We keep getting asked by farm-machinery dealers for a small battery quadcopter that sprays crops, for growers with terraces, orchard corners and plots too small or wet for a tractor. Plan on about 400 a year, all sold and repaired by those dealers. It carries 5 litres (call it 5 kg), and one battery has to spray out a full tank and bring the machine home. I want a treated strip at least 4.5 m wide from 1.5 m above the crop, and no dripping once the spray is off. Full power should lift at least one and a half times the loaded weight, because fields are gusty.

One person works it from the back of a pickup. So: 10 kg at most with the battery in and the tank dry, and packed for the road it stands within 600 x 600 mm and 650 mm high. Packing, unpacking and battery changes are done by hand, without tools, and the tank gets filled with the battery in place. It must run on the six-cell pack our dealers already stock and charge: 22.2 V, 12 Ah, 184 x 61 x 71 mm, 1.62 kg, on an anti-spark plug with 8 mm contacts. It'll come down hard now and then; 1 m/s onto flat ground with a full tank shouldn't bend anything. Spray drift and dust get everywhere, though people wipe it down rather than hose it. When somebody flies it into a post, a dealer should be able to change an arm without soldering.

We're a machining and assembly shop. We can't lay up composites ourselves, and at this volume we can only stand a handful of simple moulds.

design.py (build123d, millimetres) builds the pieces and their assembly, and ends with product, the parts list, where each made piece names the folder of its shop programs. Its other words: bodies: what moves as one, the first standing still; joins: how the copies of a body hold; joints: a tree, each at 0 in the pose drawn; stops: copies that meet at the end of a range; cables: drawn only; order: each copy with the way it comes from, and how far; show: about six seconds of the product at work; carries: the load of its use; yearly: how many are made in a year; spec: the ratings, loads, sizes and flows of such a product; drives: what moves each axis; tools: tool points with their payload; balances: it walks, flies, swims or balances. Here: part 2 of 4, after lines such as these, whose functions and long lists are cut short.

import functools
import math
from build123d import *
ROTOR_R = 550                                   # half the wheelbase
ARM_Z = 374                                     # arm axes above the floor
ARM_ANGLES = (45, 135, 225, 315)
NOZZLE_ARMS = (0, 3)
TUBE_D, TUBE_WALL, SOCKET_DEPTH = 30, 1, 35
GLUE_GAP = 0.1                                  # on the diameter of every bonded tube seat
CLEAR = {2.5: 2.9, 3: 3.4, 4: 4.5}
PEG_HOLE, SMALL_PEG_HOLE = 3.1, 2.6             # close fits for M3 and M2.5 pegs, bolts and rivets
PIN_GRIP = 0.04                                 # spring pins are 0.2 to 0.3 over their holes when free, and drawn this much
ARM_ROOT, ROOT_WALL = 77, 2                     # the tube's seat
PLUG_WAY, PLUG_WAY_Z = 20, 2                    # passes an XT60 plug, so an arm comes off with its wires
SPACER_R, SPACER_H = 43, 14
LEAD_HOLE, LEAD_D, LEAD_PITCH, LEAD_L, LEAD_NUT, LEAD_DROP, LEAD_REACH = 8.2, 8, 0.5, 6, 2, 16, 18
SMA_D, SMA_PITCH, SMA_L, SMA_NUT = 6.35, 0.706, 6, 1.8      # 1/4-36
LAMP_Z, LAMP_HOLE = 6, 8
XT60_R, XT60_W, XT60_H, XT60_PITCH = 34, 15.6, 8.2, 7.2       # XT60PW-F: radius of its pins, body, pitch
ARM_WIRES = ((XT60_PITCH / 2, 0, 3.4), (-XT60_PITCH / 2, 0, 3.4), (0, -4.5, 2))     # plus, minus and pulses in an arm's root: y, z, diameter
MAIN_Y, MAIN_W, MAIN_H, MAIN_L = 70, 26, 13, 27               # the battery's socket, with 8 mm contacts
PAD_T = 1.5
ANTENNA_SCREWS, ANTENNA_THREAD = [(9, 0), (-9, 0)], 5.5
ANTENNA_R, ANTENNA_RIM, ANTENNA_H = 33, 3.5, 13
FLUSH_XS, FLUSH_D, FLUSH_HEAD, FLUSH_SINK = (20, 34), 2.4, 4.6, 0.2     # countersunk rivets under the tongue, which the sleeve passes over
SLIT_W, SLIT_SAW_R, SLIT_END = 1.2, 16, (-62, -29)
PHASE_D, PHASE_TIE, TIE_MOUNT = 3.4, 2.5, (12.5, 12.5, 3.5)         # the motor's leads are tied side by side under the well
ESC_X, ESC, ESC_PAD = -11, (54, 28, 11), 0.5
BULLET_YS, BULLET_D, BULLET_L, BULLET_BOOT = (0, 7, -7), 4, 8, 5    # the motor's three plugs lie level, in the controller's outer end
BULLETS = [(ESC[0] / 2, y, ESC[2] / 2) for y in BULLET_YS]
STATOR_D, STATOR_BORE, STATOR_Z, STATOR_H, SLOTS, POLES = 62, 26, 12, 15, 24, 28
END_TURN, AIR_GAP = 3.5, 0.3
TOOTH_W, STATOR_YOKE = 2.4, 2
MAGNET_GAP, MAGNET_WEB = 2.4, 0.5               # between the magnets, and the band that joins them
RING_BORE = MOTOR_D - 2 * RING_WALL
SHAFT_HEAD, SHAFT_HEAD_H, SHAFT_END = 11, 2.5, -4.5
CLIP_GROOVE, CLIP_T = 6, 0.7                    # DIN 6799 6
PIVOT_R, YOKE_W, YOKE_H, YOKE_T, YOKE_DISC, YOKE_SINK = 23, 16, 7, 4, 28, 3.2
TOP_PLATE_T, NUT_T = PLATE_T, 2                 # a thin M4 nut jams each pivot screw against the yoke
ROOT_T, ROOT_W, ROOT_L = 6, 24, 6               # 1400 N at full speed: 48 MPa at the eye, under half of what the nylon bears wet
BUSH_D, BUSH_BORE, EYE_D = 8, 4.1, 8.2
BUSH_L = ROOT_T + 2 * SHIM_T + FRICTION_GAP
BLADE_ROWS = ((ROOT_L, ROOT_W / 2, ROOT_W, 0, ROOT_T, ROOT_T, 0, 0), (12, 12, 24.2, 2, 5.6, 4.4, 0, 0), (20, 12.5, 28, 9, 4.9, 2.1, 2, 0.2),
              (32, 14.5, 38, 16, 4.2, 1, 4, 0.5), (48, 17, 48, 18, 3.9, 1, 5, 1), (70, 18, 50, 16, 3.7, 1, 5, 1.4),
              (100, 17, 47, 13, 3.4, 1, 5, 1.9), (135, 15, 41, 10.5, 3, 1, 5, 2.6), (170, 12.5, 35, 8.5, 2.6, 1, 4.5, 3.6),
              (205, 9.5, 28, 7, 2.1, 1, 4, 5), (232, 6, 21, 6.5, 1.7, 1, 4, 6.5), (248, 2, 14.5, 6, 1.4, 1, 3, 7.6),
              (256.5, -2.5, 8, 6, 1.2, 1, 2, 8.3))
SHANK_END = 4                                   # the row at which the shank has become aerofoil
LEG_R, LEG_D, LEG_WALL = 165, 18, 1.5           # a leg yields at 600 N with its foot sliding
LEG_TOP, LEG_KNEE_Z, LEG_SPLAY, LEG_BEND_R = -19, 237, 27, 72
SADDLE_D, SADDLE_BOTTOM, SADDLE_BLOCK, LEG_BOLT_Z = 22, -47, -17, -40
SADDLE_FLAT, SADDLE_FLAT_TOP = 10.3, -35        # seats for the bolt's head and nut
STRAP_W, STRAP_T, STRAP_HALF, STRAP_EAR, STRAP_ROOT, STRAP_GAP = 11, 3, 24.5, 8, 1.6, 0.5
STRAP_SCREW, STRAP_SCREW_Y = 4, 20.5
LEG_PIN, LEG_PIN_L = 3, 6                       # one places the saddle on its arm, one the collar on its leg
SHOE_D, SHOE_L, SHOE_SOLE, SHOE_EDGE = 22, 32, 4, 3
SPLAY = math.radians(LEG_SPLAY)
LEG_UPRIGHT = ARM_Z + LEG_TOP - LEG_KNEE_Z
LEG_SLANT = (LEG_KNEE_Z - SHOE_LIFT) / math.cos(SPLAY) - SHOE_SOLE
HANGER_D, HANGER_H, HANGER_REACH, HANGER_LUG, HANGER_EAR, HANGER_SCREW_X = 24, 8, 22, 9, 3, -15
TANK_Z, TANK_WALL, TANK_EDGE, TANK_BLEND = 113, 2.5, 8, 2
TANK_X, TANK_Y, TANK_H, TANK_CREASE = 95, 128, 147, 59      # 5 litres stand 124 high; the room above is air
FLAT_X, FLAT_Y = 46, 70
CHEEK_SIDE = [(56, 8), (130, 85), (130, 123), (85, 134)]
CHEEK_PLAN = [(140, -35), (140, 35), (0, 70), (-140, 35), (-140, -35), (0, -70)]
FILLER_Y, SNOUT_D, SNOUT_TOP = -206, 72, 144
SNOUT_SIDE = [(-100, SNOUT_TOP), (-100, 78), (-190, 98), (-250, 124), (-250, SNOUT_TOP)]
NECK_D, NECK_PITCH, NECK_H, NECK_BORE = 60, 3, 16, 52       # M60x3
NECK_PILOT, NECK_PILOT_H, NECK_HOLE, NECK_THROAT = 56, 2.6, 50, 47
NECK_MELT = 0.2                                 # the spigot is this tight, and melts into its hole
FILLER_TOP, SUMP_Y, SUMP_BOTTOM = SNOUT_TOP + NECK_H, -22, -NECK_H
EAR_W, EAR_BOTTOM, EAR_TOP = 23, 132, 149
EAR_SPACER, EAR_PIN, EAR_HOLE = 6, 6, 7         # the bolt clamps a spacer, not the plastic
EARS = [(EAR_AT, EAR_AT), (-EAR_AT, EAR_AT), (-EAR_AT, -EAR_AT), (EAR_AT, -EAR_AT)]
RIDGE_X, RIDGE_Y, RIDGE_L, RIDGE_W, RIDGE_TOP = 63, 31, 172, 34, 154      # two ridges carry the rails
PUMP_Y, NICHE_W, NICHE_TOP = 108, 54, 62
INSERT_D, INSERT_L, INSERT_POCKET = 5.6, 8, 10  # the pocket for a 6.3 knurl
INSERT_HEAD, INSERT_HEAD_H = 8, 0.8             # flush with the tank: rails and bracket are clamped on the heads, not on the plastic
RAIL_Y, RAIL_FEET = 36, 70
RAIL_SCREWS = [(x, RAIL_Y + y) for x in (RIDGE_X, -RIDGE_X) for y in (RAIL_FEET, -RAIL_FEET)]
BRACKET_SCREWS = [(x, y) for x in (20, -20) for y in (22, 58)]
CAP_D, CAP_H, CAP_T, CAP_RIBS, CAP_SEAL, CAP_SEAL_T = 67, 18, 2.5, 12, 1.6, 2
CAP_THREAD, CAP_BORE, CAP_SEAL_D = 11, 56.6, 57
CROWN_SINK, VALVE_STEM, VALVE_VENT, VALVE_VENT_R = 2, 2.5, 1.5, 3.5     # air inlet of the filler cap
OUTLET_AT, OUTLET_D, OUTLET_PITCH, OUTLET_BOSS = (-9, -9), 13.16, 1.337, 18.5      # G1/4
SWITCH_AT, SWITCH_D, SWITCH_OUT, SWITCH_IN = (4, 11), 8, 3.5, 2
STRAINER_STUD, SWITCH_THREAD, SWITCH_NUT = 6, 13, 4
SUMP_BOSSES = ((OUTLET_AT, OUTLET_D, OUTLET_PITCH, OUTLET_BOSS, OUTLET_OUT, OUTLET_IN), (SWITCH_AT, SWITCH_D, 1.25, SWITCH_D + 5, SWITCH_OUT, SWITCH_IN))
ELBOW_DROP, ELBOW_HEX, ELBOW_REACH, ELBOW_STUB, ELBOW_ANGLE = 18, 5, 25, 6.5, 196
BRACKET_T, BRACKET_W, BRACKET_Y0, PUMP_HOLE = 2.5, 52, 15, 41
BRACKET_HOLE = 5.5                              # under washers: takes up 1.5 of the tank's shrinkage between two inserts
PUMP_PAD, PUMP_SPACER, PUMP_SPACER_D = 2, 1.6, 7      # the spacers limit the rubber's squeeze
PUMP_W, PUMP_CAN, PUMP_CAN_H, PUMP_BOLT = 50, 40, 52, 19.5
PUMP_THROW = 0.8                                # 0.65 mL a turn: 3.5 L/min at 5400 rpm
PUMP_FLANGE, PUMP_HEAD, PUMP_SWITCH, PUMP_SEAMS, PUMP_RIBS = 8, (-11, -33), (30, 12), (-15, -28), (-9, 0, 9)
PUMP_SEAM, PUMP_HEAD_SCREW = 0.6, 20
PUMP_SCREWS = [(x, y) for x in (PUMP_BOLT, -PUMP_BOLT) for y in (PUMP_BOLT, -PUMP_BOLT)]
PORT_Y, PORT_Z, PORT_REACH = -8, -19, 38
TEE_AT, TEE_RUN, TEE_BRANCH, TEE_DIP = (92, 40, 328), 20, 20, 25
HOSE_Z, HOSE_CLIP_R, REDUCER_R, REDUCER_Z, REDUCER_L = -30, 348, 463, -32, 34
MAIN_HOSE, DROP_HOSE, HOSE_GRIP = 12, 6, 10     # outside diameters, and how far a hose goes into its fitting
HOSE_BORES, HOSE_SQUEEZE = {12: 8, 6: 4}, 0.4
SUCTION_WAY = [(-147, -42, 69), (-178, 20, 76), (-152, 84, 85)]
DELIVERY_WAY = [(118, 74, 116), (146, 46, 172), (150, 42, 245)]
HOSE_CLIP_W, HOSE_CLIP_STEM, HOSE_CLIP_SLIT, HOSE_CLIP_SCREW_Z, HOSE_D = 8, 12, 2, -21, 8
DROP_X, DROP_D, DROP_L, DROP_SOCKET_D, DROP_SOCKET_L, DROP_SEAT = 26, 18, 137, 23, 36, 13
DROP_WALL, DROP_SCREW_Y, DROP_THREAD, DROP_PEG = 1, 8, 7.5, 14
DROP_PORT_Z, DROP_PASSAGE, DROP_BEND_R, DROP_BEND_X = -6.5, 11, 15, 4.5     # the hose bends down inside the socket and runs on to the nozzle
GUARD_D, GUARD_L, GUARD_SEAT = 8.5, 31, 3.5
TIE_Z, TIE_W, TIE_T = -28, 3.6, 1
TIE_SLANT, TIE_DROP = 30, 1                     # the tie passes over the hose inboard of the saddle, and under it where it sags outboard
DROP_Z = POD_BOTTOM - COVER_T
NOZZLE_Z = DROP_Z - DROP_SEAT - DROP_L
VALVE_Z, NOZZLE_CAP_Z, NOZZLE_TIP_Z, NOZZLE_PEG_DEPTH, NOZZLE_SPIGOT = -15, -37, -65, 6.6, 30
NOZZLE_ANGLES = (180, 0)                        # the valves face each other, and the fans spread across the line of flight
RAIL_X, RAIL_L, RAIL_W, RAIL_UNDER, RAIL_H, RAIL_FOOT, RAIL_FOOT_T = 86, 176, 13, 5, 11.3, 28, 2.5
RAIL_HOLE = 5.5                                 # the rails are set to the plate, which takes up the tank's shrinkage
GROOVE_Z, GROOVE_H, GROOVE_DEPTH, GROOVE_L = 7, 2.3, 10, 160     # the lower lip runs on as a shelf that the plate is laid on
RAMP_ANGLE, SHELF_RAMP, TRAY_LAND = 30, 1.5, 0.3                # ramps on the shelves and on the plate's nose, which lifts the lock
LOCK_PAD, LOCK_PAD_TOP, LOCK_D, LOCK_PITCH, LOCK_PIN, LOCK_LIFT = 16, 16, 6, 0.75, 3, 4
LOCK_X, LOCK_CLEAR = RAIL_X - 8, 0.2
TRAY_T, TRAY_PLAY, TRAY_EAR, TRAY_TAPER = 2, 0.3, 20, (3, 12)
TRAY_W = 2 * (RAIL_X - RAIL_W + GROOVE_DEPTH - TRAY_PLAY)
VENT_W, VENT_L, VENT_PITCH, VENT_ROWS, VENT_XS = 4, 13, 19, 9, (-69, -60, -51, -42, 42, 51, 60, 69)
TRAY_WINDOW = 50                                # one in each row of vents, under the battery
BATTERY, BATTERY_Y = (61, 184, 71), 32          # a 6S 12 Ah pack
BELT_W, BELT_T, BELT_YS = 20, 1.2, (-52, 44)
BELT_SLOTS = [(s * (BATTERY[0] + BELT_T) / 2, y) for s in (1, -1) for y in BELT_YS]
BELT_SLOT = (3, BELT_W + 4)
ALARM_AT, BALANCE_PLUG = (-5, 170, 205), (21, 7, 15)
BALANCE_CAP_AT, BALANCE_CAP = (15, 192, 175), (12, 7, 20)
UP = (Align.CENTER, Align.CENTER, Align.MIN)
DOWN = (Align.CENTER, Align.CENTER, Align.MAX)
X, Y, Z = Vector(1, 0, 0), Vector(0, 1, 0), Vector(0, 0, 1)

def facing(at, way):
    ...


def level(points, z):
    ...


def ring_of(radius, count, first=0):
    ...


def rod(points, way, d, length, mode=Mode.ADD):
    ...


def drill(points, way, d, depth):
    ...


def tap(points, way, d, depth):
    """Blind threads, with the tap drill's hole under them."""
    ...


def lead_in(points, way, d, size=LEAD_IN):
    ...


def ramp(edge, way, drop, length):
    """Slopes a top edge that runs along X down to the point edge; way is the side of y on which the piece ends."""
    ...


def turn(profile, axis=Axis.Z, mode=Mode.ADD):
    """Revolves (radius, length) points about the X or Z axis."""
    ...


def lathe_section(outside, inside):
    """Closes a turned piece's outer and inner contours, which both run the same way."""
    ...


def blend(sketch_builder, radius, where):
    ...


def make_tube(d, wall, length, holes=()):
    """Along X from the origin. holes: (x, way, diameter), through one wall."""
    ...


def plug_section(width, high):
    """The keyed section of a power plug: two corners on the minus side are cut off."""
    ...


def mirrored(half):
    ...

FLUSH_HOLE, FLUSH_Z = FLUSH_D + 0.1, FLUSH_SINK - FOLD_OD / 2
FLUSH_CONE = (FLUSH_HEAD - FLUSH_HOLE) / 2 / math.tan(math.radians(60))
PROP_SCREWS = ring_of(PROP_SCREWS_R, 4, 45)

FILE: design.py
def make_stator_core():
    with BuildPart() as core:
        with BuildSketch():
            Circle(STATOR_D / 2)
            Circle(STATOR_D / 2 - 1, mode=Mode.SUBTRACT)
            with PolarLocations(STATOR_D / 2, SLOTS, 180 / SLOTS):
                Rectangle(4, 1.8, mode=Mode.SUBTRACT)
            with PolarLocations(STATOR_D / 2 - 8.5, SLOTS):
                Rectangle(16, TOOTH_W)
            Circle(STATOR_BORE / 2 + STATOR_YOKE)
            Circle(STATOR_BORE / 2, mode=Mode.SUBTRACT)
        extrude(amount=STATOR_H)
    return core.part


def make_stator_winding():
    """A coil on each tooth, and the ring of their links."""
    inner, outer = STATOR_BORE / 2 + 3.5, STATOR_D / 2 - 1.4
    with BuildPart() as coil:
        with BuildSketch(Plane.XY.offset(-END_TURN)):
            Polygon((inner, -1.9), (outer, -3.5), (outer, 3.5), (inner, 1.9), align=None)
        extrude(amount=STATOR_H + 2 * END_TURN)
        Box(STATOR_D, TOOTH_W, STATOR_H, align=UP, mode=Mode.SUBTRACT)
    with BuildPart() as winding:
        with PolarLocations(0, SLOTS):
            add(coil.part)
        turn([(inner + 1, 0.5 - END_TURN), (inner + 3, 0.5 - END_TURN), (inner + 3, -1), (inner + 1, -1)])
    return winding.part


def make_magnet_ring():
    with BuildPart() as magnets:
        with BuildSketch():
            Circle(RING_BORE / 2 - 0.02)
            Circle(STATOR_D / 2 + AIR_GAP, mode=Mode.SUBTRACT)
            with PolarLocations(RING_BORE / 2 - MAGNET_WEB, POLES):
                Rectangle(3.6, MAGNET_GAP, align=(Align.MAX, Align.CENTER), mode=Mode.SUBTRACT)
        extrude(amount=STATOR_H)
    return magnets.part


# ---------------------------------------------------------------- propeller
PIVOTS = [(PIVOT_R, 0), (-PIVOT_R, 0)]
BUSH_OUTSIDE = [(BUSH_D / 2, 0), (BUSH_D / 2, BUSH_L - 0.2), (BUSH_D / 2 - 0.2, BUSH_L)]
TOP_PLATE_HOLES = [((0, 0), 5), *[(p, 6.2) for p in PROP_SCREWS], *[(p, BUSH_BORE) for p in PIVOTS]]


def make_prop_yoke():
    with BuildPart() as yoke:
        with BuildSketch(Plane.XY.offset(YOKE_H - YOKE_T)) as plan:
            SlotCenterToCenter(2 * PIVOT_R, YOKE_W)
            Circle(YOKE_DISC / 2)
            blend(plan, 4, lambda v: abs(v.X) < YOKE_DISC / 2 and abs(v.Y) > 1)
        extrude(amount=YOKE_T)
        Cylinder(YOKE_DISC / 2, YOKE_H, align=UP)
        drill([(0, 0, 0)], Z, SHAFT_HEAD, YOKE_H)
        lead_in([(0, 0, 0)], Z, SHAFT_HEAD)
        drill(level(PIVOTS, 0), Z, 4, YOKE_H)
        drill(level(PROP_SCREWS, 0), Z, CLEAR[3], YOKE_H)
        drill(level(PROP_SCREWS, YOKE_H), -Z, 6, YOKE_SINK)
    return yoke.part


def make_prop_plate():
    """Its notches pass the four screws, so a propeller comes off whole and stays balanced."""
    with BuildPart() as plate:
        with BuildSketch():
            SlotCenterToCenter(2 * PIVOT_R, YOKE_W)
            for at, d in TOP_PLATE_HOLES:
                with Locations(at):
                    Circle(d / 2, mode=Mode.SUBTRACT)
        extrude(amount=TOP_PLATE_T)
    return plate.part


def make_blade_bush():
    """The pivot: its screw clamps it solid between yoke and plate, and the blade swings round it."""
    with BuildPart() as bush:
        turn(lathe_section(BUSH_OUTSIDE, [(BUSH_BORE / 2, 0), (BUSH_BORE / 2, BUSH_L)]))
    return bush.part


def blade_line(row, hand, side):
    """Points from the leading to the trailing edge: the back (side 1), the face (-1) or the camber line (0)."""
    x, lead, chord, angle, thick, land, camber, rise = row
    points = []
    for s in (0, 0.04, 0.12, 0.25, 0.4, 0.55, 0.7, 0.85, 1):
        y = lead - s * chord
        middle = rise + y * math.tan(math.radians(angle)) + 0.04 * camber * chord * s * (1 - s)
        points.append((x, hand * y, middle + side * (land + (thick - land) * s ** 0.6 * (1 - s) / 0.347) / 2))
    return points


def make_blade(hand):
    """Origin: middle of the pivot."""
    sections = []
    for row in BLADE_ROWS:
        back, face = (blade_line(row, hand, side) for side in (1, -1))
        with BuildLine() as section:
            Spline(*back)
            Line(back[-1], face[-1])
            Spline(*reversed(face))
            Line(face[0], back[0])
        sections.append(Face(section.wire()))
    with BuildPart() as blade:
        loft(sections[:SHANK_END + 1])
        loft(sections[SHANK_END:])
        with BuildSketch():
            Circle(ROOT_W / 2)
            Rectangle(ROOT_W, ROOT_W, align=(Align.MIN, Align.CENTER), mode=Mode.SUBTRACT)
            Rectangle(ROOT_L, ROOT_W, align=(Align.MIN, Align.CENTER))
            Circle(EYE_D / 2, mode=Mode.SUBTRACT)
        extrude(amount=ROOT_T / 2, both=True)
    return blade.part


def make_blade_ccw():
    return make_blade(1)


def make_blade_cw():
    with BuildPart() as blade:
        add(mirror(make_blade(1), Plane.XZ, mode=Mode.PRIVATE))
    return blade.part


# ---------------------------------------------------------------- legs
STRAP_SCREWS = [(0, STRAP_SCREW_Y), (0, -STRAP_SCREW_Y)]
SADDLE_EAR, SADDLE_EAR_ROOT = 8, 19
COLLAR_Z = TANK_Z + EAR_TOP - ARM_Z
COLLAR_PIN_Z = COLLAR_Z + HANGER_H / 2 - LEG_TOP


def make_leg_saddle():
    """Origin: where the leg's axis meets the arm's."""
    half = SADDLE_D / 2
    with BuildPart() as saddle:
        with BuildSketch(Plane.YZ) as ears:
            Polygon(*mirrored([(half, SADDLE_BLOCK), (half, SADDLE_BLOCK + 2), (SADDLE_EAR_ROOT, -SADDLE_EAR - STRAP_GAP), (STRAP_HALF, -SADDLE_EAR - STRAP_GAP),
                               (STRAP_HALF, -STRAP_GAP)]), align=None)
            blend(ears, 4.2, lambda v: v.Y > SADDLE_BLOCK + 1 and abs(v.X) < STRAP_HALF - 1)
        extrude(amount=STRAP_W / 2, both=True)
        with Locations((0, 0, SADDLE_BLOCK)):
            Box(SADDLE_D, SADDLE_D, -SADDLE_BLOCK - STRAP_GAP, align=UP)
            Cylinder(half, SADDLE_BLOCK - SADDLE_BOTTOM, align=DOWN)
        with Locations(*[(0, s * (SADDLE_FLAT + 1), SADDLE_FLAT_TOP) for s in (1, -1)]):
            Box(SADDLE_D, 2, SADDLE_FLAT_TOP - SADDLE_BOTTOM, align=DOWN, mode=Mode.SUBTRACT)
        drill([(-SADDLE_D, 0, 0)], X, TUBE_D, 2 * SADDLE_D)
        for side in (1, -1):
            lead_in([(side * half, 0, 0)], -side * X, TUBE_D)
        drill([(0, 0, LEG_TOP)], -Z, LEG_D + GLUE_GAP, LEG_TOP - SADDLE_BOTTOM)
        lead_in([(0, 0, SADDLE_BOTTOM)], Z, LEG_D + GLUE_GAP)
        drill([(0, 0, 0)], -Z, LEG_PIN, -SADDLE_BOTTOM)
        drill(level(STRAP_SCREWS, 0), -Z, STRAP_SCREW, SADDLE_EAR + 3)
        drill([(0, -SADDLE_D, LEG_BOLT_Z)], Y, PEG_HOLE, 2 * SADDLE_D)
    return saddle.part


def make_leg_strap():
    with BuildPart() as strap:
        with BuildSketch(Plane.YZ) as section:
            Circle(TUBE_D / 2 + STRAP_T)
            with Locations((0, STRAP_GAP)):
                Rectangle(2 * STRAP_HALF, TUBE_D, align=(Align.CENTER, Align.MAX), mode=Mode.SUBTRACT)
                Rectangle(2 * STRAP_HALF, STRAP_EAR, align=(Align.CENTER, Align.MIN))
            blend(section, STRAP_ROOT, lambda v: abs(v.Y - STRAP_GAP - STRAP_EAR) < 0.01 and abs(v.X) < STRAP_HALF - 1)
            Circle(TUBE_D / 2, mode=Mode.SUBTRACT)
        extrude(amount=STRAP_W / 2, both=True)
        drill(level(STRAP_SCREWS, 0), Z, CLEAR[STRAP_SCREW], STRAP_EAR + 1)
    return strap.part


def make_leg():
    """Origin: its upper end."""
    with BuildPart() as leg:
        with BuildLine(Plane.XZ):
            FilletPolyline((0, 0), (0, -LEG_UPRIGHT), (LEG_SLANT * math.sin(SPLAY), -LEG_UPRIGHT - LEG_SLANT * math.cos(SPLAY)), radius=LEG_BEND_R)
        with BuildSketch():
            Circle(LEG_D / 2)
            Circle(LEG_D / 2 - LEG_WALL, mode=Mode.SUBTRACT)
        sweep()
        drill([(0, -LEG_D, LEG_BOLT_Z - LEG_TOP)], Y, PEG_HOLE, 2 * LEG_D)
        drill([(0, 0, COLLAR_PIN_Z)], -Y, PEG_HOLE, LEG_D)
    return leg.part


def make_foot():
    """Origin: middle of its sole. It grips the leg with 0.2 of stretch a side."""
    with BuildPart() as foot:
        Cylinder(SHOE_D / 2, SHOE_L, align=UP)
        fillet(foot.edges().sort_by(Axis.Z)[0], SHOE_EDGE)
        drill([(0, 0, SHOE_SOLE)], Z, LEG_D - 0.4, SHOE_L)
        lead_in([(0, 0, SHOE_L)], -Z, LEG_D - 0.4, 0.8)
    return foot.part


HANGER_OUTER = HANGER_LUG / 2 + SLIT_W + HANGER_EAR


def make_tank_collar():
    """Slit collar on the leg; its lug points at the tank."""
    with BuildPart() as collar:
        with BuildSketch() as plan:
            Circle(HANGER_D / 2)
            with Locations((-HANGER_REACH / 2, 0)):
                SlotCenterToCenter(HANGER_REACH, HANGER_LUG)
            Rectangle(3.5 - HANGER_SCREW_X, HANGER_OUTER, align=(Align.MAX, Align.MIN))
            blend(plan, 2.2, lambda v: abs(math.hypot(v.X, v.Y) - HANGER_D / 2) < 0.01 and v.X < 0)
            Circle(LEG_D / 2, mode=Mode.SUBTRACT)
            with Locations((0, HANGER_LUG / 2)):
                Rectangle(HANGER_REACH, SLIT_W, align=(Align.MAX, Align.MIN), mode=Mode.SUBTRACT)
        extrude(amount=HANGER_H)
        lead_in([(0, 0, HANGER_H)], -Z, LEG_D)
        drill([(-HANGER_REACH, 0, 0)], Z, 4, HANGER_H)
        drill([(0, 0, HANGER_H / 2)], -Y, LEG_PIN, HANGER_D)
        drill([(HANGER_SCREW_X, HANGER_LUG / 2, HANGER_H / 2)], Y, CLEAR[3], HANGER_LUG)
        drill([(HANGER_SCREW_X, HANGER_LUG / 2, HANGER_H / 2)], -Y, 3, HANGER_LUG + 1)
    return collar.part


# ---------------------------------------------------------------- tank
NECKS = [((0, FILLER_Y, SNOUT_TOP), Z), ((0, SUMP_Y, 0), -Z)]
# Pins of the mould (at, way, diameter, length): a sealed passage through each ear, drilled to size afterwards, and blind pockets for the inserts
INSERTS = [*[(p, -Z) for p in level(RAIL_SCREWS, RIDGE_TOP)], *[(p, Z) for p in level(BRACKET_SCREWS, 0)]]
TANK_PINS = [*[(p, Z, EAR_PIN, EAR_TOP - EAR_BOTTOM) for p in level(EARS, EAR_BOTTOM)], *[(p, way, INSERT_D, INSERT_POCKET) for p, way in INSERTS]]


def tank_block(inset, radius, *views):
    """What the outlines (plane, points) have in common, drawn in by inset, with rounded edges."""
    with BuildPart() as block:
        for k, (plane, points) in enumerate(views):
            with BuildSketch(plane):
                Polygon(*points, align=None)
                if inset:
                    offset(amount=-inset, kind=Kind.INTERSECTION)
            extrude(amount=300, both=True, mode=Mode.INTERSECT if k else Mode.ADD)
        fillet(block.edges(), radius - inset)
    return block.part


def tank_boss(inset, radius, centre, size, corner, z0, z1):
    """An upright boss, drawn in by inset; without a corner radius it is round."""
    with BuildPart() as boss:
        with BuildSketch(Plane.XY.offset(z0 + inset)):
            with Locations(centre):
                if corner:
                    RectangleRounded(size[0] - 2 * inset, size[1] - 2 * inset, corner - inset)
                else:
                    Circle(size / 2 - inset)
        extrude(amount=z1 - z0 - 2 * inset)
        fillet(boss.edges().filter_by(Plane.XY), radius - inset)
    return boss.part


def tank_snout(inset):
    with BuildPart() as snout:
        with BuildSketch(Plane.YZ):
            with BuildLine():
                FilletPolyline(*SNOUT_SIDE[1:4], radius=60)
                Polyline(SNOUT_SIDE[3], SNOUT_SIDE[4], *SNOUT_SIDE[:2])
            make_face()
            if inset:
                offset(amount=-inset, kind=Kind.INTERSECTION)
        extrude(amount=SNOUT_D, both=True)
        with BuildSketch():
            with Locations((0, FILLER_Y + 100)):
                SlotCenterToCenter(200, SNOUT_D - 2 * inset, rotation=90)
        extrude(amount=TANK_H, mode=Mode.INTERSECT)
        fillet([e for e in snout.edges() if e.bounding_box().size.Z < 0.5 * e.length and e.center().Y < SNOUT_SIDE[0][0] - 10], 4 - inset)
    return snout.part


def tank_pin(inset, at, way, d, length):
    with BuildPart() as pin:
        rod([at], way, d + 2 * inset, length + inset)
        if inset:
            fillet(pin.edges().sort_by(Axis(at, way))[-1], inset)
    return pin.part


@functools.cache
def tank_skin(inset):
    """The closed tank as the mould forms it (inset 0), or the room inside its wall."""
    with BuildPart() as skin:
        add(tank_block(inset, TANK_EDGE, (Plane.XZ, mirrored([(FLAT_X, 0), (TANK_X, TANK_CREASE), (TANK_X, TANK_H)])),
                       (Plane.YZ, mirrored([(FLAT_Y, 0), (TANK_Y, TANK_CREASE), (TANK_Y, TANK_H)]))))
        # Cheeks, filler snout, four ears and the two ridges under the rails
        add([tank_block(inset, 7, (Plane.XZ, mirrored(CHEEK_SIDE)), (Plane.XY, CHEEK_PLAN)), tank_snout(inset),
             *[tank_boss(inset, 4, (x - math.copysign(8, x), y), (EAR_W + 16, EAR_W), EAR_W / 2 - 0.5, EAR_BOTTOM, EAR_TOP) for x, y in EARS]])
        fillet(skin.edges(Select.NEW), TANK_BLEND + inset)
        add([tank_boss(inset, 4, (x, RIDGE_Y), (RIDGE_W, RIDGE_L), 8, TANK_H - 12, RIDGE_TOP) for x in (RIDGE_X - 2, 2 - RIDGE_X)])
        fillet(skin.edges(Select.NEW), TANK_BLEND + inset)
        # Niche for the pump
        add(tank_boss(-inset, 8, (0, PUMP_Y + NICHE_W / 2), (NICHE_W, 2 * NICHE_W), NICHE_W / 2 - 1, -30, NICHE_TOP), mode=Mode.SUBTRACT)
        fillet(skin.edges(Select.NEW), 4 - inset)
        add([tank_pin(inset, *pin) for pin in TANK_PINS], mode=Mode.SUBTRACT)
        add([tank_pin(inset, at, way, INSERT_HEAD + 0.2, INSERT_HEAD_H) for at, way in INSERTS], mode=Mode.SUBTRACT)
    return skin.part


def make_tank():
    with BuildPart() as tank:
        add(tank_skin(0))
        add(tank_skin(TANK_WALL), mode=Mode.SUBTRACT)
        for at, way in NECKS:
            drill([Vector(at) + way], -way, NECK_HOLE, 2 * TANK_WALL)
        drill(level(EARS, EAR_BOTTOM), Z, EAR_HOLE, EAR_TOP - EAR_BOTTOM)
    return tank.part


NECK_OUTSIDE = [(NECK_PILOT / 2, NECK_H), (NECK_PILOT / 2, NECK_H - NECK_PILOT_H), (NECK_D / 2, NECK_H - NECK_PILOT_H - 1), (NECK_D / 2, 0),
                ((NECK_HOLE + NECK_MELT) / 2, 0), ((NECK_HOLE + NECK_MELT) / 2, -TANK_WALL)]
NECK_INSIDE = [(NECK_BORE / 2, NECK_H), (NECK_BORE / 2, 5), (NECK_THROAT / 2, 2.5), (NECK_THROAT / 2, -TANK_WALL)]


def make_tank_neck():
    """Origin: on the tank's face. A driver screwed on its thread spins it in: spigot and shoulder weld over 7.5 mm, three times the wall."""
    with BuildPart() as neck:
        turn(lathe_section(NECK_OUTSIDE, NECK_INSIDE))
    return neck.part


def screw_cap(threaded):
    """Origin: middle of its closed outer face."""
    with BuildPart() as cap:
        Cone(CAP_D / 2 - 1.1, CAP_D / 2 - 0.8, CAP_H, align=UP)
        fillet(cap.edges().sort_by(Axis.Z)[0], 1.5)
        with Locations(*level(ring_of(CAP_D / 2 - 1.6, CAP_RIBS), 2)):
            Cone(1.3, 1.6, CAP_H - 2, align=UP)
        with Locations((0, 0, CAP_T)):
            Cone(CAP_BORE / 2, CAP_BORE / 2 + 0.15, CAP_H - CAP_T, align=UP, mode=Mode.SUBTRACT)
        fillet(cap.edges(Select.LAST).sort_by(Axis.Z)[0], 0.6)
        if threaded:
            drill([(0, 0, CAP_H)], -Z, NECK_D, CAP_THREAD)
    return cap.part


def make_filler_cap(threaded=True):
    with BuildPart() as cap:
        add(screw_cap(threaded))
        # Sunk crown; the umbrella valve in its middle lets air in and no liquid out
        turn([(0, CAP_T), (24, CAP_T), (22, CAP_T + CROWN_SINK), (0, CAP_T + CROWN_SINK)])
        turn([(0, 0), (22.5, 0), (20.5, CROWN_SINK), (0, CROWN_SINK)], mode=Mode.SUBTRACT)
        drill([(0, 0, 0)], Z, VALVE_STEM, CAP_H)
        drill(level(ring_of(VALVE_VENT_R, 2, 90), 0), Z, VALVE_VENT, CAP_H)
    return cap.part


def make_sump_cap(threaded=True):
    with BuildPart() as cap:
        add(screw_cap(threaded))
        for at, d, _, boss, outside, inside in SUMP_BOSSES:
            with Locations((*at, CAP_T)):
                Cone(boss / 2 + 0.1, boss / 2, inside, align=UP)
            with Locations((*at, 0)):
                Cone(boss / 2, boss / 2 + 0.2, outside, align=DOWN)
            drill([(*at, -outside)], Z, d, CAP_H)
    return cap.part


def make_pump_bracket():
    """Origin: on its underside, on the pump's axis."""
    with BuildPart() as bracket:
        with BuildSketch():
            with Locations((0, BRACKET_W / 2)):
                RectangleRounded(BRACKET_W, PUMP_Y + BRACKET_W / 2 - BRACKET_Y0, 5, align=(Align.CENTER, Align.MAX))
            Circle(PUMP_HOLE / 2, mode=Mode.SUBTRACT)
            with Locations(*PUMP_SCREWS):
                Circle(CLEAR[4] / 2, mode=Mode.SUBTRACT)
            with Locations(*[(x, y - PUMP_Y) for x, y in BRACKET_SCREWS]):
                Circle(BRACKET_HOLE / 2, mode=Mode.SUBTRACT)
        extrude(amount=BRACKET_T)
    return bracket.part


def make_pump_pad():
    with BuildPart() as pad:
        with BuildSketch():
            RectangleRounded(BRACKET_W, BRACKET_W, 5)
            Circle(PUMP_HOLE / 2, mode=Mode.SUBTRACT)
            with Locations(*PUMP_SCREWS):
                Circle(PUMP_SPACER_D / 2 + 0.1, mode=Mode.SUBTRACT)
        extrude(amount=PUMP_PAD)
    return pad.part


# ---------------------------------------------------------------- spray line
def make_hose_clip():
    with BuildPart() as clip:
        with BuildSketch(Plane.YZ):
            Circle(TUBE_D / 2 + 2.5)
            Rectangle(HOSE_CLIP_STEM, -HOSE_Z, align=(Align.CENTER, Align.MAX))
            with Locations((0, HOSE_Z)):
                Circle(HOSE_D / 2 + 2.3)
                Circle(HOSE_D / 2 + 0.25, mode=Mode.SUBTRACT)
            Circle(TUBE_D / 2, mode=Mode.SUBTRACT)
            Rectangle(HOSE_CLIP_SLIT, -HOSE_Z, align=(Align.CENTER, Align.MAX), mode=Mode.SUBTRACT)
        extrude(amount=HOSE_CLIP_W / 2, both=True)
        drill([(0, 0, HOSE_CLIP_SCREW_Z)], Y, CLEAR[2.5], HOSE_CLIP_STEM)
        drill([(0, 0, HOSE_CLIP_SCREW_Z)], -Y, 2.5, HOSE_CLIP_STEM)
    return clip.part


DROP_OUTSIDE = [(DROP_SOCKET_D / 2 - 0.4, -DROP_SOCKET_L), (DROP_SOCKET_D / 2, 0.4 - DROP_SOCKET_L), (DROP_SOCKET_D / 2, 0)]
DROP_BORE = (DROP_D + GLUE_GAP) / 2
DROP_INSIDE = [(DROP_BORE + 0.4, -DROP_SOCKET_L), (DROP_BORE, 0.4 - DROP_SOCKET_L), (DROP_BORE, -DROP_SEAT), (DROP_PASSAGE / 2, -DROP_SEAT), (DROP_PASSAGE / 2, -2)]
DROP_PEG_Z = 5 - DROP_SOCKET_L

NOZZLE_TURNS = [a - ARM_ANGLES[k] for k, a in zip(NOZZLE_ARMS, NOZZLE_ANGLES)]
DROP_TUBE_HOLES = [(DROP_PEG, -Y, SMALL_PEG_HOLE), *[(DROP_L + DROP_SEAT + DROP_PEG_Z, Z.rotate(Axis.X, -a), SMALL_PEG_HOLE) for a in NOZZLE_TURNS]]


def make_drop_socket():
    """Origin: middle of its top. The hose comes in at the side and leaves down the tube; no liquid touches either."""
    with BuildPart() as socket:
        turn([*lathe_section([*DROP_OUTSIDE, (0, 0)], [*DROP_INSIDE, (0, DROP_INSIDE[-1][1])])])
        drill([(0, 0, DROP_PORT_Z)], -X, GUARD_D, DROP_D)
        tap([(0, DROP_SCREW_Y, 0), (0, -DROP_SCREW_Y, 0)], -Z, 3, DROP_THREAD)
        drill([(0, 0, DROP_PEG_Z)], -X, 2.5, DROP_D)
    return socket.part


def make_drop_tube():
    """Of its two upper holes the socket's peg takes one on the left arm and the other on the right, and so aims the fan."""
    return make_tube(DROP_D, DROP_WALL, DROP_L, DROP_TUBE_HOLES)


# ---------------------------------------------------------------- battery slide
RAIL_HOLES = [(RIDGE_X - RAIL_X, y) for y in (RAIL_FEET, -RAIL_FEET)]
VENT_YS = [(k - VENT_ROWS // 2) * VENT_PITCH for k in range(VENT_ROWS)]
VENTS = [(x, y) for x in VENT_XS for y in VENT_YS]


def make_rail():
    """Origin: under the middle of its outer face. Left and right are one piece; one takes the lock."""
    inward = (Align.MAX, Align.CENTER, Align.MIN)
    with BuildPart() as rail:
        with Locations((0, 0, RAIL_UNDER)):
            Box(RAIL_W, RAIL_L, GROOVE_Z - RAIL_UNDER, align=inward)
            Box(RAIL_W, GROOVE_L, RAIL_H - RAIL_UNDER, align=inward)
            Box(RAIL_W, LOCK_PAD, LOCK_PAD_TOP - RAIL_UNDER, align=inward)
        with Locations(*[(0, y) for _, y in RAIL_HOLES]):
            Box(RAIL_W, RAIL_FOOT, RAIL_UNDER, align=inward)
        with BuildSketch() as feet:
            with Locations(*[(0, y) for _, y in RAIL_HOLES]):
                Rectangle(RAIL_X - RIDGE_X + 7, RAIL_FOOT, align=inward[:2])
            blend(feet, 3, lambda v: v.X < -1)
        extrude(amount=RAIL_FOOT_T)
        with Locations((GROOVE_DEPTH - RAIL_W, 0, GROOVE_Z)):
            Box(RAIL_W, RAIL_L, GROOVE_H, align=inward, mode=Mode.SUBTRACT)
        for way in (1, -1):
            ramp((way * RAIL_L / 2, GROOVE_Z - SHELF_RAMP), way, SHELF_RAMP, RAIL_W)
        drill(level(RAIL_HOLES, 0), Z, RAIL_HOLE, RAIL_FOOT_T)
        drill([(LOCK_X - RAIL_X, 0, LOCK_PAD_TOP)], -Z, LOCK_D, LOCK_PAD_TOP)
    return rail.part


def make_battery_plate():
    """Origin: on its underside, between the middles of the rails. Its ears stop on the grooves' ends."""
    with BuildPart() as plate:
        with BuildSketch() as plan:
            Polygon(*mirrored([(TRAY_W / 2 - TRAY_TAPER[0], -RAIL_L / 2), (TRAY_W / 2, TRAY_TAPER[1] - RAIL_L / 2), (TRAY_W / 2, GROOVE_L / 2), (RAIL_X + 3, GROOVE_L / 2),
                               (RAIL_X + 3, GROOVE_L / 2 + TRAY_EAR)]), align=None)
            blend(plan, 4, lambda v: v.Y > GROOVE_L / 2 + 1)
            with Locations((TRAY_W / 2, GROOVE_L / 2), (-TRAY_W / 2, GROOVE_L / 2)):
                Circle(2.5, mode=Mode.SUBTRACT)
            with Locations((LOCK_X + 3, 0)):
                SlotCenterToCenter(6, LOCK_PIN + 0.3, mode=Mode.SUBTRACT)
            with Locations(*VENTS):
                SlotOverall(VENT_L, VENT_W, rotation=90, mode=Mode.SUBTRACT)
            with Locations(*[(0, y) for y in VENT_YS]):
                RectangleRounded(TRAY_WINDOW, VENT_L, VENT_W, mode=Mode.SUBTRACT)
            with Locations(*BELT_SLOTS):
                SlotOverall(BELT_SLOT[1], BELT_SLOT[0], rotation=90, mode=Mode.SUBTRACT)
        extrude(amount=TRAY_T)
        ramp((-RAIL_L / 2, TRAY_LAND), -1, TRAY_T - TRAY_LAND, TRAY_W)
    return plate.part


# ---------------------------------------------------------------- bought: standard parts
HEADS = {("ISO4762", 2.5): (4.5, 2.5, 2), ("ISO4762", 3): (5.5, 3, 2.5), ("ISO4762", 4): (7, 4, 3),
         ("ISO7380", 2.5): (4.7, 1.4, 1.5), ("ISO7380", 3): (5.7, 1.65, 2), ("ISO7380", 4): (7.6, 2.2, 2.5)}     # across, high, key
# Every screw without a lock nut is set with medium threadlocker of a grade that suits what it goes into
SCREWS = {"Lid screw": ("ISO4762", 3, 40), "Clamp screw": ("ISO7380", 3, 10), "Root peg": ("ISO7380", 3, 5), "Board screw": ("ISO7380", 3, 6),
          "Mast plate screw": ("ISO7380", 3, 8), "Mast screw": ("ISO7380", 4, 8), "Lug screw": ("ISO4762", 3, 12), "Pod peg": ("ISO7380", 2.5, 4),
          "Cover screw": ("ISO4762", 2.5, 6), "Motor screw": ("ISO7380", 4, 8), "Prop screw": ("ISO4762", 3, 12), "Blade screw": ("ISO7380", 4, 18),
          "Strap screw": ("ISO4762", STRAP_SCREW, 16), "Leg bolt": ("ISO7380", 3, 25), "Collar screw": ("ISO7380", 3, 12), "Tank bolt": ("ISO4762", 4, 25),
          "Insert screw": ("ISO7380", 4, 10), "Pump screw": ("ISO7380", 4, 12), "Hose clip screw": ("ISO7380", 2.5, 12), "Drop screw": ("ISO7380", 3, 8),
          "Drop set screw": ("ISO7380", 2.5, 4), "Drop peg": ("ISO7380", 2.5, 6), "Antenna screw": ("ISO7380", 2.5, 6)}


def hexagon(flats, z0, z1, mode=Mode.ADD):
    with BuildSketch(Plane.XY.offset(z0)) as section:
        RegularPolygon(flats / 2, 6, major_radius=False)
    extrude(section.sketch, z1 - z0, mode=mode)


@functools.cache
def make_screw(standard, d, length):
    across, high, key = HEADS[standard, d]
    head = [(across / 2, 0.9 * high), (0.45 * across, high)] if standard == "ISO4762" else [(across / 2, 0.15 * high), (0.45 * across, 0.4 * high), (0.28 * across, high)]
    with BuildPart() as screw:
        turn([(0, -length), (0.38 * d, -length), (d / 2, 0.12 * d - length), (d / 2, 0), (across / 2, 0), *head, (0, high)])
        hexagon(key, 0.45 * high, high, Mode.SUBTRACT)
    return screw.part


def make_ring(bore, outside, high):
    """Washer, shim, spacer, flat seal or bearing ring, standing on z = 0."""
    with BuildPart() as ring:
        turn([(bore / 2, 0), (outside / 2, 0), (outside / 2, high), (bore / 2, high)])
    return ring.part


def make_insert():
    with BuildPart() as insert:
        turn([(2, 0), (INSERT_HEAD / 2, 0), (INSERT_HEAD / 2, -INSERT_HEAD_H), (INSERT_D / 2, -INSERT_HEAD_H), (INSERT_D / 2, -INSERT_L), (2, -INSERT_L)])
    return insert.part


def make_leg_nut():
    with BuildPart() as nut:
        hexagon(5.5, 0, 2.4)
        turn([(0, 2.4), (2.6, 2.4), (2.2, 4), (0, 4)])
        drill([(0, 0, 0)], Z, 3, 4)
    return nut.part


def make_thin_nut(d, flats, high):
    with BuildPart() as nut:
        hexagon(flats, 0, high)
        drill([(0, 0, 0)], Z, d, high)
    return nut.part


def make_spring_pin(d, length):
    """ISO 8750, standing on z = 0."""
    r = (d + PIN_GRIP) / 2
    with BuildPart() as pin:
        turn([(0.3 * d, 0), (0.92 * r, 0), (r, 0.15 * d), (r, length - 0.15 * d), (0.92 * r, length), (0.3 * d, length)])
    return pin.part


def make_flush_rivet():
    """Origin: middle of its head's face."""
    grip = FLUSH_Z + TUBE_D / 2 - TUBE_WALL
    with BuildPart() as rivet:
        turn([(0.6, 0), (FLUSH_HEAD / 2, 0), (FLUSH_HOLE / 2, -FLUSH_CONE), (FLUSH_HOLE / 2, grip - 0.1), (1.8, grip - 0.2), (1.8, grip - 1), (1, grip - 2.2), (0.6, grip - 2.2)])
    return rivet.part


def make_rivet():
    with BuildPart() as rivet:
        turn([(0, 1.8), (1.6, 1.3), (2.6, 0), (1.5, 0), (1.5, -2.8), (2.6, -2.8), (1.6, -4.1), (0, -4.6)])
    return rivet.part


def make_o_ring(bore, cord):
    with BuildPart() as ring:
        Torus((bore + cord) / 2, cord / 2)
    return ring.part


def make_shaft_clip():
    with BuildPart() as clip:
        with BuildSketch():
            Circle(6)
            Circle(CLIP_GROOVE / 2, mode=Mode.SUBTRACT)
            Polygon((0, 2.6), (0, -2.6), (5.4, -2.6), (7, -4), (7, 4), (5.4, 2.6), align=None, mode=Mode.SUBTRACT)
        extrude(amount=CLIP_T)
    return clip.part


def make_spacer():
    with BuildPart() as spacer:
        hexagon(5.5, 0, SPACER_H)
        rod([(0, 0, 0)], -Z, 3, 7)
        drill([(0, 0, SPACER_H)], -Z, 3, 7)
    return spacer.part


def make_grommet(bore, hole, wall):
    lip = hole / 2 + 1.1
    with BuildPart() as grommet:
        turn([(bore / 2, -1.5), (lip - 0.5, -1.5), (lip, 0), (hole / 2, 0), (hole / 2, wall), (lip, wall), (lip - 0.5, wall + 1.5), (bore / 2, wall + 1.5)])
    return grommet.part


def make_root_grommet():
    """Slit from its rim to each hole, so it wraps round the wires after their plug has passed, and seals on them."""
    with BuildPart() as grommet:
        add(make_grommet(0, PLUG_WAY, ROOT_WALL))
        for y, z, d in ARM_WIRES:
            drill([(y, -z, -2)], Z, d - 0.1, ROOT_WALL + 4)
    return grommet.part


# ---------------------------------------------------------------- bought: electrics
def make_pad(length, width, thick=PAD_T):
    with BuildPart() as pad:
        with BuildSketch():
            RectangleRounded(length, width, 2)
        extrude(amount=thick)
    return pad.part


def make_cased_unit(size, plugs=()):
    """A small cased board with a row of plugs (way, width) in its ends."""
    with BuildPart() as unit:
        with BuildSketch():
            RectangleRounded(size[0], size[1], 3)
        extrude(amount=size[2])
        chamfer(unit.edges().group_by(Axis.Z)[-1], 1)
        for way, width in plugs:
            with Locations((way.X * size[0] / 2, way.Y * size[1] / 2, size[2] / 2)):
                Box(6 if way.X else width, width if way.X else 6, 5)
    return unit.part


def make_speed_controller():
    with BuildPart() as esc:
        add(make_cased_unit(ESC))
        rod([(x - ESC[0] / 2, 3 - ESC[1] / 2, ESC[2] + 1) for x in (7, 17)], Y, 9, ESC[1] - 6)
        drill(BULLETS, -X, BULLET_D, BULLET_L)
    return esc.part


def make_phase_plug():
    """Origin: where its boot seats."""
    with BuildPart() as plug:
        turn([(0, 0.5 - BULLET_L), (BULLET_D / 2 - 0.5, 0.5 - BULLET_L), (BULLET_D / 2, 1 - BULLET_L), (BULLET_D / 2, 0), (2.6, 0), (2.6, BULLET_BOOT), (0, BULLET_BOOT)])
    return plug.part


def make_tie_mount():
    """Origin: middle of its sticky face; the tie passes along Y under its bridge."""
    length, width, high = TIE_MOUNT
    with BuildPart() as mount:
        with BuildSketch():
            RectangleRounded(length, width, 1)
        extrude(amount=-1)
        Box(PHASE_TIE + 3.5, 7, high, align=DOWN)
        with Locations((0, 0, -1.2)):
            Box(PHASE_TIE + 0.5, width, TIE_T + 0.2, align=DOWN, mode=Mode.SUBTRACT)
    return mount.part


def make_phase_tie():
    """Origin: that of its mount. Round the mount's bridge and the three leads under it."""
    width, high = 3 * PHASE_D + 0.2, TIE_MOUNT[2] + PHASE_D - TIE_T - 1.4
    with BuildPart() as tie:
        with BuildSketch(Plane.YZ):
            with Locations((0, -TIE_T - 1.4 - high / 2)):
                RectangleRounded(width + 2 * TIE_T, high + 2 * TIE_T, 1 + TIE_T)
                RectangleRounded(width, high, 1, mode=Mode.SUBTRACT)
                with Locations((width / 2 + TIE_T + 1.3, 0)):
                    Rectangle(3, 3)
        extrude(amount=PHASE_TIE / 2, both=True)
    return tie.part


def plug_body(width, high, x0, x1, mode=Mode.ADD):
    extrude(Plane.YZ.offset(x0) * plug_section(width, high), x1 - x0, dir=X, mode=mode)


def make_arm_socket():
    """XT60PW-F. Origin: on its axis, over its pins."""
    with BuildPart() as socket:
        plug_body(XT60_W, XT60_H, -1.9, 7.5)
        plug_body(XT60_W - 2.2, XT60_H - 2.2, 7.5, 15.4)
    return socket.part


def make_arm_plug():
    with BuildPart() as plug:
        plug_body(XT60_W, XT60_H - 0.2, 7.5, 26)
        plug_body(XT60_W - 2.25, XT60_H - 2.25, 7.5, 15.6, Mode.SUBTRACT)
    return plug.part


def make_battery_socket():
    """Origin: on its axis, over its pins."""
    with BuildPart() as socket:
        plug_body(MAIN_W, MAIN_H, -9, MAIN_L)
        plug_body(MAIN_W - 2.4, MAIN_H - 2.4, MAIN_L - 12.2, MAIN_L, Mode.SUBTRACT)
    return socket.part


def make_battery_plug():
    with BuildPart() as plug:
        plug_body(MAIN_W - 2.5, MAIN_H - 2.5, MAIN_L - 12, MAIN_L)
        plug_body(MAIN_W, MAIN_H, MAIN_L, MAIN_L + 22)
    return plug.part


def make_lead_socket():
    """Origin: on the hub's underside. Each of the three has its own coding."""
    with BuildPart() as socket:
        hexagon(10, -3, 0)
        rod([(0, 0, 0)], Z, LEAD_D, LEAD_L)
        drill([(0, 0, -3)], Z, 6, 6)
    return socket.part


def make_lead_plug():
    """Angled; its cable leaves along +x."""
    with BuildPart() as plug:
        turn([(0, 2.5), (2.6, 2.5), (3, 2), (3, -3), (4.8, -3), (4.8, -10), (4, -11), (4, -LEAD_DROP - 3), (3, -LEAD_DROP - 4), (0, -LEAD_DROP - 4)])
        with Locations(facing((0, 0, -LEAD_DROP), X)):
            Cone(3.6, 2.6, LEAD_REACH, align=UP)
    return plug.part


def make_status_lamp():
    """Origin: on the hub's outer face; it shines along +z."""
    with BuildPart() as lamp:
        turn([(0, 2.4), (2.5, 1.9), (3.4, 0.8), (5, 0.8), (5, 0), (LAMP_HOLE / 2 - 0.05, 0), (LAMP_HOLE / 2 - 0.05, -10), (0, -10)])
    return lamp.part


def make_aerial_socket():
    """SMA bulkhead socket with the aerial's plug on it. Origin: on the hub's underside."""
    with BuildPart() as socket:
        hexagon(8, -2, 0)
        rod([(0, 0, SMA_L)], -Z, SMA_D, 14)
        hexagon(8, -14, -7)
        rod([(0, 0, -14)], -Z, 3.5, 6)
    return socket.part


def antenna_case():
    """Satellite receiver and compass: a rounded arrowhead that points forward."""
    with BuildPart() as antenna:
        with BuildSketch():
            with BuildLine():
                Spline(*[Vector(ANTENNA_R * (1 + 0.1 * math.cos(math.radians(3 * a))), 0).rotate(Axis.Z, a) for a in range(0, 360, 20)], periodic=True)
            make_face()
        extrude(amount=ANTENNA_H + 1)
        with BuildSketch(Plane.XZ):
            with BuildLine():
                Polyline((0, ANTENNA_H), (0, 0), (ANTENNA_R - 7, 0), (ANTENNA_R + 4, 2), (ANTENNA_R + 4, ANTENNA_RIM))
                TangentArc((0, ANTENNA_H), (ANTENNA_R + 4, ANTENNA_RIM), tangent=(1, 0))
            make_face()
        revolve(axis=Axis.Z, mode=Mode.INTERSECT)
    return antenna.part


def make_antenna():
    """The cover, with a hood over the cable's gland."""
    with BuildPart() as cover:
        add(antenna_case())
        rod([(14 - ANTENNA_R, 0, 5)], -X, 9, 11)
        split(bisect_by=Plane.XY.offset(ANTENNA_RIM - 0.2))
        drill([(3 - ANTENNA_R, 0, 4)], -X, 6.5, 4)
        drill(level(ANTENNA_SCREWS, 0), Z, 6.2, ANTENNA_THREAD + 1.2)
    return cover.part


def make_antenna_base():
    with BuildPart() as base:
        add(antenna_case())
        split(bisect_by=Plane.XY.offset(ANTENNA_RIM - 0.2), keep=Keep.BOTTOM)
        rod([(3 - ANTENNA_R, 0, 4)], -X, 6.5, 4)
        rod(level(ANTENNA_SCREWS, 0), Z, 6, ANTENNA_THREAD + 1)
        drill(level(ANTENNA_SCREWS, 0), Z, 2.5, ANTENNA_THREAD)
    return base.part


def make_battery():
    width, length, high = BATTERY
    with BuildPart() as pack:
        with BuildSketch(Plane.XZ):
            RectangleRounded(width, high, 4, align=(Align.CENTER, Align.MIN))
        extrude(amount=length / 2, both=True)
        chamfer(pack.edges().filter_by(Plane.XZ), 1.5)
        # The shrink sleeve leaves an oval open on each end
        for side in (1, -1):
            with BuildSketch(Plane.XZ.offset(side * length / 2)):
                with Locations((0, high / 2)):
                    RectangleRounded(width - 19, high - 13, 17)
            extrude(amount=-side * 1.5, mode=Mode.SUBTRACT)
    return pack.part


def make_battery_strap():
    with BuildPart() as strap:
        with BuildSketch(Plane.XZ):
            with Locations((0, (BATTERY[2] - TRAY_T) / 2)):
                RectangleRounded(BATTERY[0] + 2 * BELT_T, BATTERY[2] + TRAY_T + 2 * BELT_T, 1 + BELT_T)
                RectangleRounded(BATTERY[0], BATTERY[2] + TRAY_T, 1, mode=Mode.SUBTRACT)
        extrude(amount=BELT_W / 2, both=True)
    return strap.part


def make_cell_alarm():
    with BuildPart() as alarm:
        Box(25, 11, 36, align=DOWN)
        fillet(alarm.edges().filter_by(Axis.Y), 2)
        Box(BALANCE_PLUG[0] - 3, 1.2, 5, align=UP)
    return alarm.part


def make_balance_plug():
    with BuildPart() as plug:
        Box(*BALANCE_PLUG, align=UP)
        chamfer(plug.edges().filter_by(Axis.Y).group_by(Axis.Z)[-1], 3)
        Box(BALANCE_PLUG[0] - 3, 1.15, 5.5, align=UP, mode=Mode.SUBTRACT)
    return plug.part


def make_balance_cap():
    """Origin: where its tether ends."""
    with BuildPart() as cap:
        Box(*BALANCE_CAP, align=DOWN)
        fillet(cap.edges().filter_by(Axis.Y), 1.5)
    return cap.part


def make_lock_body():
    """Index plunger. Origin: where its hexagon seats."""
    with BuildPart() as body:
        rod([(0, 0, 0)], -Z, LOCK_D, 6)
        hexagon(8, 0, 4)
        rod([(0, 0, 4)], Z, 7.5, 9)
        drill([(0, 0, -6)], Z, LOCK_PIN + 0.06, 19)
        drill([(0, 0, 2)], Z, 5, 2 + LOCK_LIFT)
    return body.part


def make_lock_pin():
    tip = GROOVE_Z + LOCK_CLEAR - LOCK_PAD_TOP
    with BuildPart() as pin:
        turn([(0, tip), (LOCK_PIN / 2 - 0.5, tip), (LOCK_PIN / 2, tip + 0.5), (LOCK_PIN / 2, 2.5), (2.4, 2.5), (2.4, 4), (LOCK_PIN / 2, 4), (LOCK_PIN / 2, 13),
              (4, 13), (4, 17), (7, 20), (7, 22), (5, 23.5), (0, 24)])
    return pin.part


# ---------------------------------------------------------------- bought: pump, fittings and nozzles
def pump_head_plan(inset):
    with BuildSketch() as plan:
        RectangleRounded(PUMP_W - 4 - 2 * inset, PUMP_W - 4 - 2 * inset, 7)
        with Locations(*PUMP_SCREWS):
            Circle(4.5 - inset)
        if not inset:
            with Locations(*[(x, 0) for x in PUMP_RIBS]):
                Rectangle(1.6, PUMP_W - 1)
    return plan.sketch


def make_pump_body():
    """Origin: middle of the flange's top; the motor stands up through the bracket."""
    top, bottom = PUMP_HEAD
    with BuildPart() as pump:
        with BuildSketch():
            RectangleRounded(PUMP_W, PUMP_W, 5)
        extrude(amount=-PUMP_FLANGE)
        # Ribbed head in three layers, and the pressure switch's cover under it
        for upper, lower in zip((top, *PUMP_SEAMS), (*PUMP_SEAMS, bottom)):
            extrude(Pos(0, 0, lower) * pump_head_plan(0), upper - lower - (0 if upper == top else PUMP_SEAM), dir=Z)
        extrude(Pos(0, 0, bottom) * pump_head_plan(PUMP_SEAM), top - bottom, dir=Z)
        with BuildSketch(Plane.XY.offset(bottom)):
            RectangleRounded(PUMP_SWITCH[0], PUMP_SWITCH[0], 5)
        extrude(amount=-PUMP_SWITCH[1])
        chamfer(pump.edges().group_by(Axis.Z)[0], 1.5)
        rod([(0, 0, bottom - PUMP_SWITCH[1])], -Z, 5, 2)
        turn([(0, top), (22, top), (22, 0), (PUMP_CAN / 2, 0), (PUMP_CAN / 2, PUMP_CAN_H - 2), (PUMP_CAN / 2 - 2, PUMP_CAN_H), (6, PUMP_CAN_H), (6, PUMP_CAN_H + 3), (0, PUMP_CAN_H + 3)])
        rod([(-PORT_REACH, PORT_Y, PORT_Z)], X, MAIN_HOSE + 4.5, 2 * PORT_REACH)
        # Armature room, bearings, crank chamber with its weep hole, and the valve chamber under the diaphragm
        drill([(0, 0, 5)], Z, 27, 42)
        drill([(0, 0, -4)], Z, 5.05, PUMP_CAN_H + 5)
        drill([(0, 0, -3)], -Z, 22, 9)
        drill([(0, 0, (top - PUMP_FLANGE) / 2)], -Y, 1.5, PUMP_W)
        drill([(0, 0, -14)], -Z, 30, 10)
        drill([(-PORT_REACH, PORT_Y, PORT_Z)], X, HOSE_BORES[MAIN_HOSE], 2 * PORT_REACH)
        for side in (1, -1):
            drill([(side * PORT_REACH, PORT_Y, PORT_Z)], -side * X, MAIN_HOSE - HOSE_SQUEEZE, HOSE_GRIP)
        drill(level(PUMP_SCREWS, 0), -Z, 4, PUMP_FLANGE)
        drill(level(PUMP_SCREWS, bottom), Z, 3, PUMP_HEAD_SCREW + 1)
    return pump.part


def make_pump_rotor():
    with BuildPart() as rotor:
        turn([(0, -5), (2.5, -5), (2.5, 5.05), (4, 5.05), (4, 8), (13, 8), (13, 38), (5.5, 38), (5.5, 46.95), (2.5, 46.95), (2.5, PUMP_CAN_H), (0, PUMP_CAN_H)])
        rod([(PUMP_THROW, 0, -5)], -Z, 16, 6)
    return rotor.part


def push_in_port(way, reach, hose):
    """One leg of a push-in fitting, from the origin; the hose and its collet fill the mouth."""
    rod([(0, 0, 0)], way, hose + 3.5, reach)
    rod([way * (reach - 12)], way, hose + 6.5, 12)


def push_in_bore(way, reach, hose):
    drill([way * -1.5], way, hose - 3, reach)
    drill([way * (reach - HOSE_GRIP)], way, hose - HOSE_SQUEEZE, HOSE_GRIP)


def make_collet(hose):
    """The release ring on a fitting's mouth."""
    return make_ring(hose + 0.2, hose + 6.5, 2.5)


def make_outlet_elbow():
    """Origin: where the two legs' axes meet."""
    with BuildPart() as elbow:
        Sphere(8.2)
        push_in_port(X, ELBOW_REACH, MAIN_HOSE)
        rod([(0, 0, 0)], Z, 15, ELBOW_DROP - ELBOW_HEX)
        push_in_bore(X, ELBOW_REACH, MAIN_HOSE)
        drill([(0, 0, -2)], Z, 8, ELBOW_DROP)
    return elbow.part


def make_elbow_stud():
    """The elbow swivels on it, so the hose stays put while the cap is turned."""
    with BuildPart() as stud:
        hexagon(17, ELBOW_DROP - ELBOW_HEX, ELBOW_DROP)
        rod([(0, 0, ELBOW_DROP)], Z, OUTLET_D, ELBOW_STUB)
        drill([(0, 0, 0)], Z, 8, ELBOW_DROP + ELBOW_STUB)
    return stud.part


def make_hose_tee():
    legs = ((Y, TEE_RUN, HOSE_D), (-Y, TEE_RUN, HOSE_D), (X, TEE_BRANCH, MAIN_HOSE))
    with BuildPart() as tee:
        Sphere(8.2)
        for leg in legs:
            push_in_port(*leg)
        for leg in legs:
            push_in_bore(*leg)
    return tee.part


def make_reducer():
    legs = ((-X, REDUCER_L / 2, HOSE_D), (X, REDUCER_L / 2, DROP_HOSE))
    with BuildPart() as reducer:
        for leg in legs:
            push_in_port(*leg)
        for leg in legs:
            push_in_bore(*leg)
    return reducer.part


def make_hose_guard():
    """A coil that keeps the hose from kinking at the socket. Origin: its bonded end."""
    r = (GUARD_D - GLUE_GAP) / 2
    with BuildPart() as guard:
        turn([(r - 0.8, 0), (r - 0.3, 0), (r, 0.3), *[p for z in range(7, GUARD_L, 3) for p in ((r, z), (r - 0.5, z + 1), (r, z + 2))], (r, GUARD_L), (r - 0.8, GUARD_L)])
    return guard.part


def make_hose_tie():
    """Slantwise round a leg's saddle and the hose that crosses it; its head and cut tail point along -x."""
    slant = math.radians(TIE_SLANT)
    round_saddle = SADDLE_D / math.cos(slant) + TIE_W * math.tan(slant)
    round_hose = HOSE_D / math.sin(slant) + TIE_W / math.tan(slant)

    def outline(band):
        with BuildSketch() as bundle:
            SlotOverall(round_saddle + 2 * band, SADDLE_D + 2 * band)
            with Locations((0, (SADDLE_D + HOSE_D) / 2)):
                SlotOverall(round_hose + 2 * band, HOSE_D + 2 * band)
            make_hull()
        return bundle.sketch

    with BuildPart() as tie:
        with BuildSketch():
            add(outline(TIE_T))
            add(outline(0), mode=Mode.SUBTRACT)
            with Locations((-round_saddle / 2 - 2.5, 0)):
                Rectangle(4, 5)
                Rectangle(7, TIE_T, align=(Align.MAX, Align.CENTER))
        extrude(amount=TIE_W / 2, both=True)
    return tie.part


def hose_path(start, way, end, tight):
    """Straight out of both fittings, and round each corner of its way in the widest arc that fits; tight: the radii of corners that have less room."""
    corners = [*start, *map(Vector, way), *reversed(end)]
    radii = []
    for k, (a, b, c) in enumerate(zip(corners, corners[1:], corners[2:])):
        radii += [tight.get(k) or 0.48 * min((b - a).length, (c - b).length) / math.tan(math.radians((b - a).get_angle(c - b) / 2))]
    return FilletPolyline(*corners, radius=radii)


def make_hose(d, start, way, end, tight=None):
    with BuildPart() as hose:
        with BuildLine():
            hose_path(start, way, end, tight or {})
        with BuildSketch(Plane(start[0], z_dir=start[1] - start[0])):
            Circle(d / 2)
            Circle(HOSE_BORES[d] / 2, mode=Mode.SUBTRACT)
        sweep()
    return hose.part


def out_of(place, mouth, way, run, grip=HOSE_GRIP):
    """The bottom of a fitting's socket, and the hose's first corner."""
    return [(place * Pos(Vector(mouth) + way * length)).position for length in (-grip, run)]


def make_suction_hose():
    return make_hose(MAIN_HOSE, out_of(ELBOW, X * ELBOW_REACH, X, 50), SUCTION_WAY, out_of(PUMP, (-PORT_REACH, PORT_Y, PORT_Z), -X, 50))


def make_delivery_hose():
    return make_hose(MAIN_HOSE, out_of(PUMP, (PORT_REACH, PORT_Y, PORT_Z), X, 35), DELIVERY_WAY, out_of(TEE, X * TEE_BRANCH, X, 28))


def make_drop_hose():
    """Origin: the hub's centre, with its arm along X."""
    x, z = ROTOR_R + DROP_X, DROP_Z + DROP_PORT_Z
    way = [(x - DROP_SOCKET_D / 2 - GUARD_L - 12, 0, z), (x + DROP_BEND_X, 0, z), (x + DROP_BEND_X, 0, z - 45)]
    return make_hose(DROP_HOSE, out_of(Pos(REDUCER_R, 0, REDUCER_Z), X * REDUCER_L / 2, X, 14), way,
                     out_of(Pos(x, 0, NOZZLE_Z), Z * NOZZLE_SPIGOT, Z, 20), {2: DROP_BEND_R})


def make_strainer():
    """Origin: where it seats on the cap's boss."""
    with BuildPart() as strainer:
        turn([(4.5, -STRAINER_STUD), (OUTLET_D / 2, -STRAINER_STUD), (OUTLET_D / 2, 0), (10, 0), (10, 22), (0, 22), (0, 21), (8.8, 21), (8.8, 2.5), (4.5, 2.5)])
        with Locations((0, 0, 11.5)):
            with PolarLocations(10, 10):
                Box(4, 3, 16, mode=Mode.SUBTRACT)
    return strainer.part


def make_vent_valve():
    """Umbrella valve. Origin: on the inner face of the filler cap's crown."""
    stem = VALVE_STEM / 2
    with BuildPart() as valve:
        turn([(0, 1.4), (2.5, 1.2), (5.8, 0.3), (5.8, 0), (stem, 0), (stem, -CAP_T), (stem + 0.4, -CAP_T), (0.8, -CAP_T - 1.6), (0, -CAP_T - 1.6)])
    return valve.part


def make_level_switch():
    """Origin: where its flange seats under the cap."""
    with BuildPart() as switch:
        hexagon(11, -4, 0)
        turn([(0, -12), (2.5, -12), (3.5, -4), (SWITCH_D / 2, 0), (SWITCH_D / 2, SWITCH_THREAD), (3.3, SWITCH_THREAD), (3.3, 30), (0, 31)])
    return switch.part
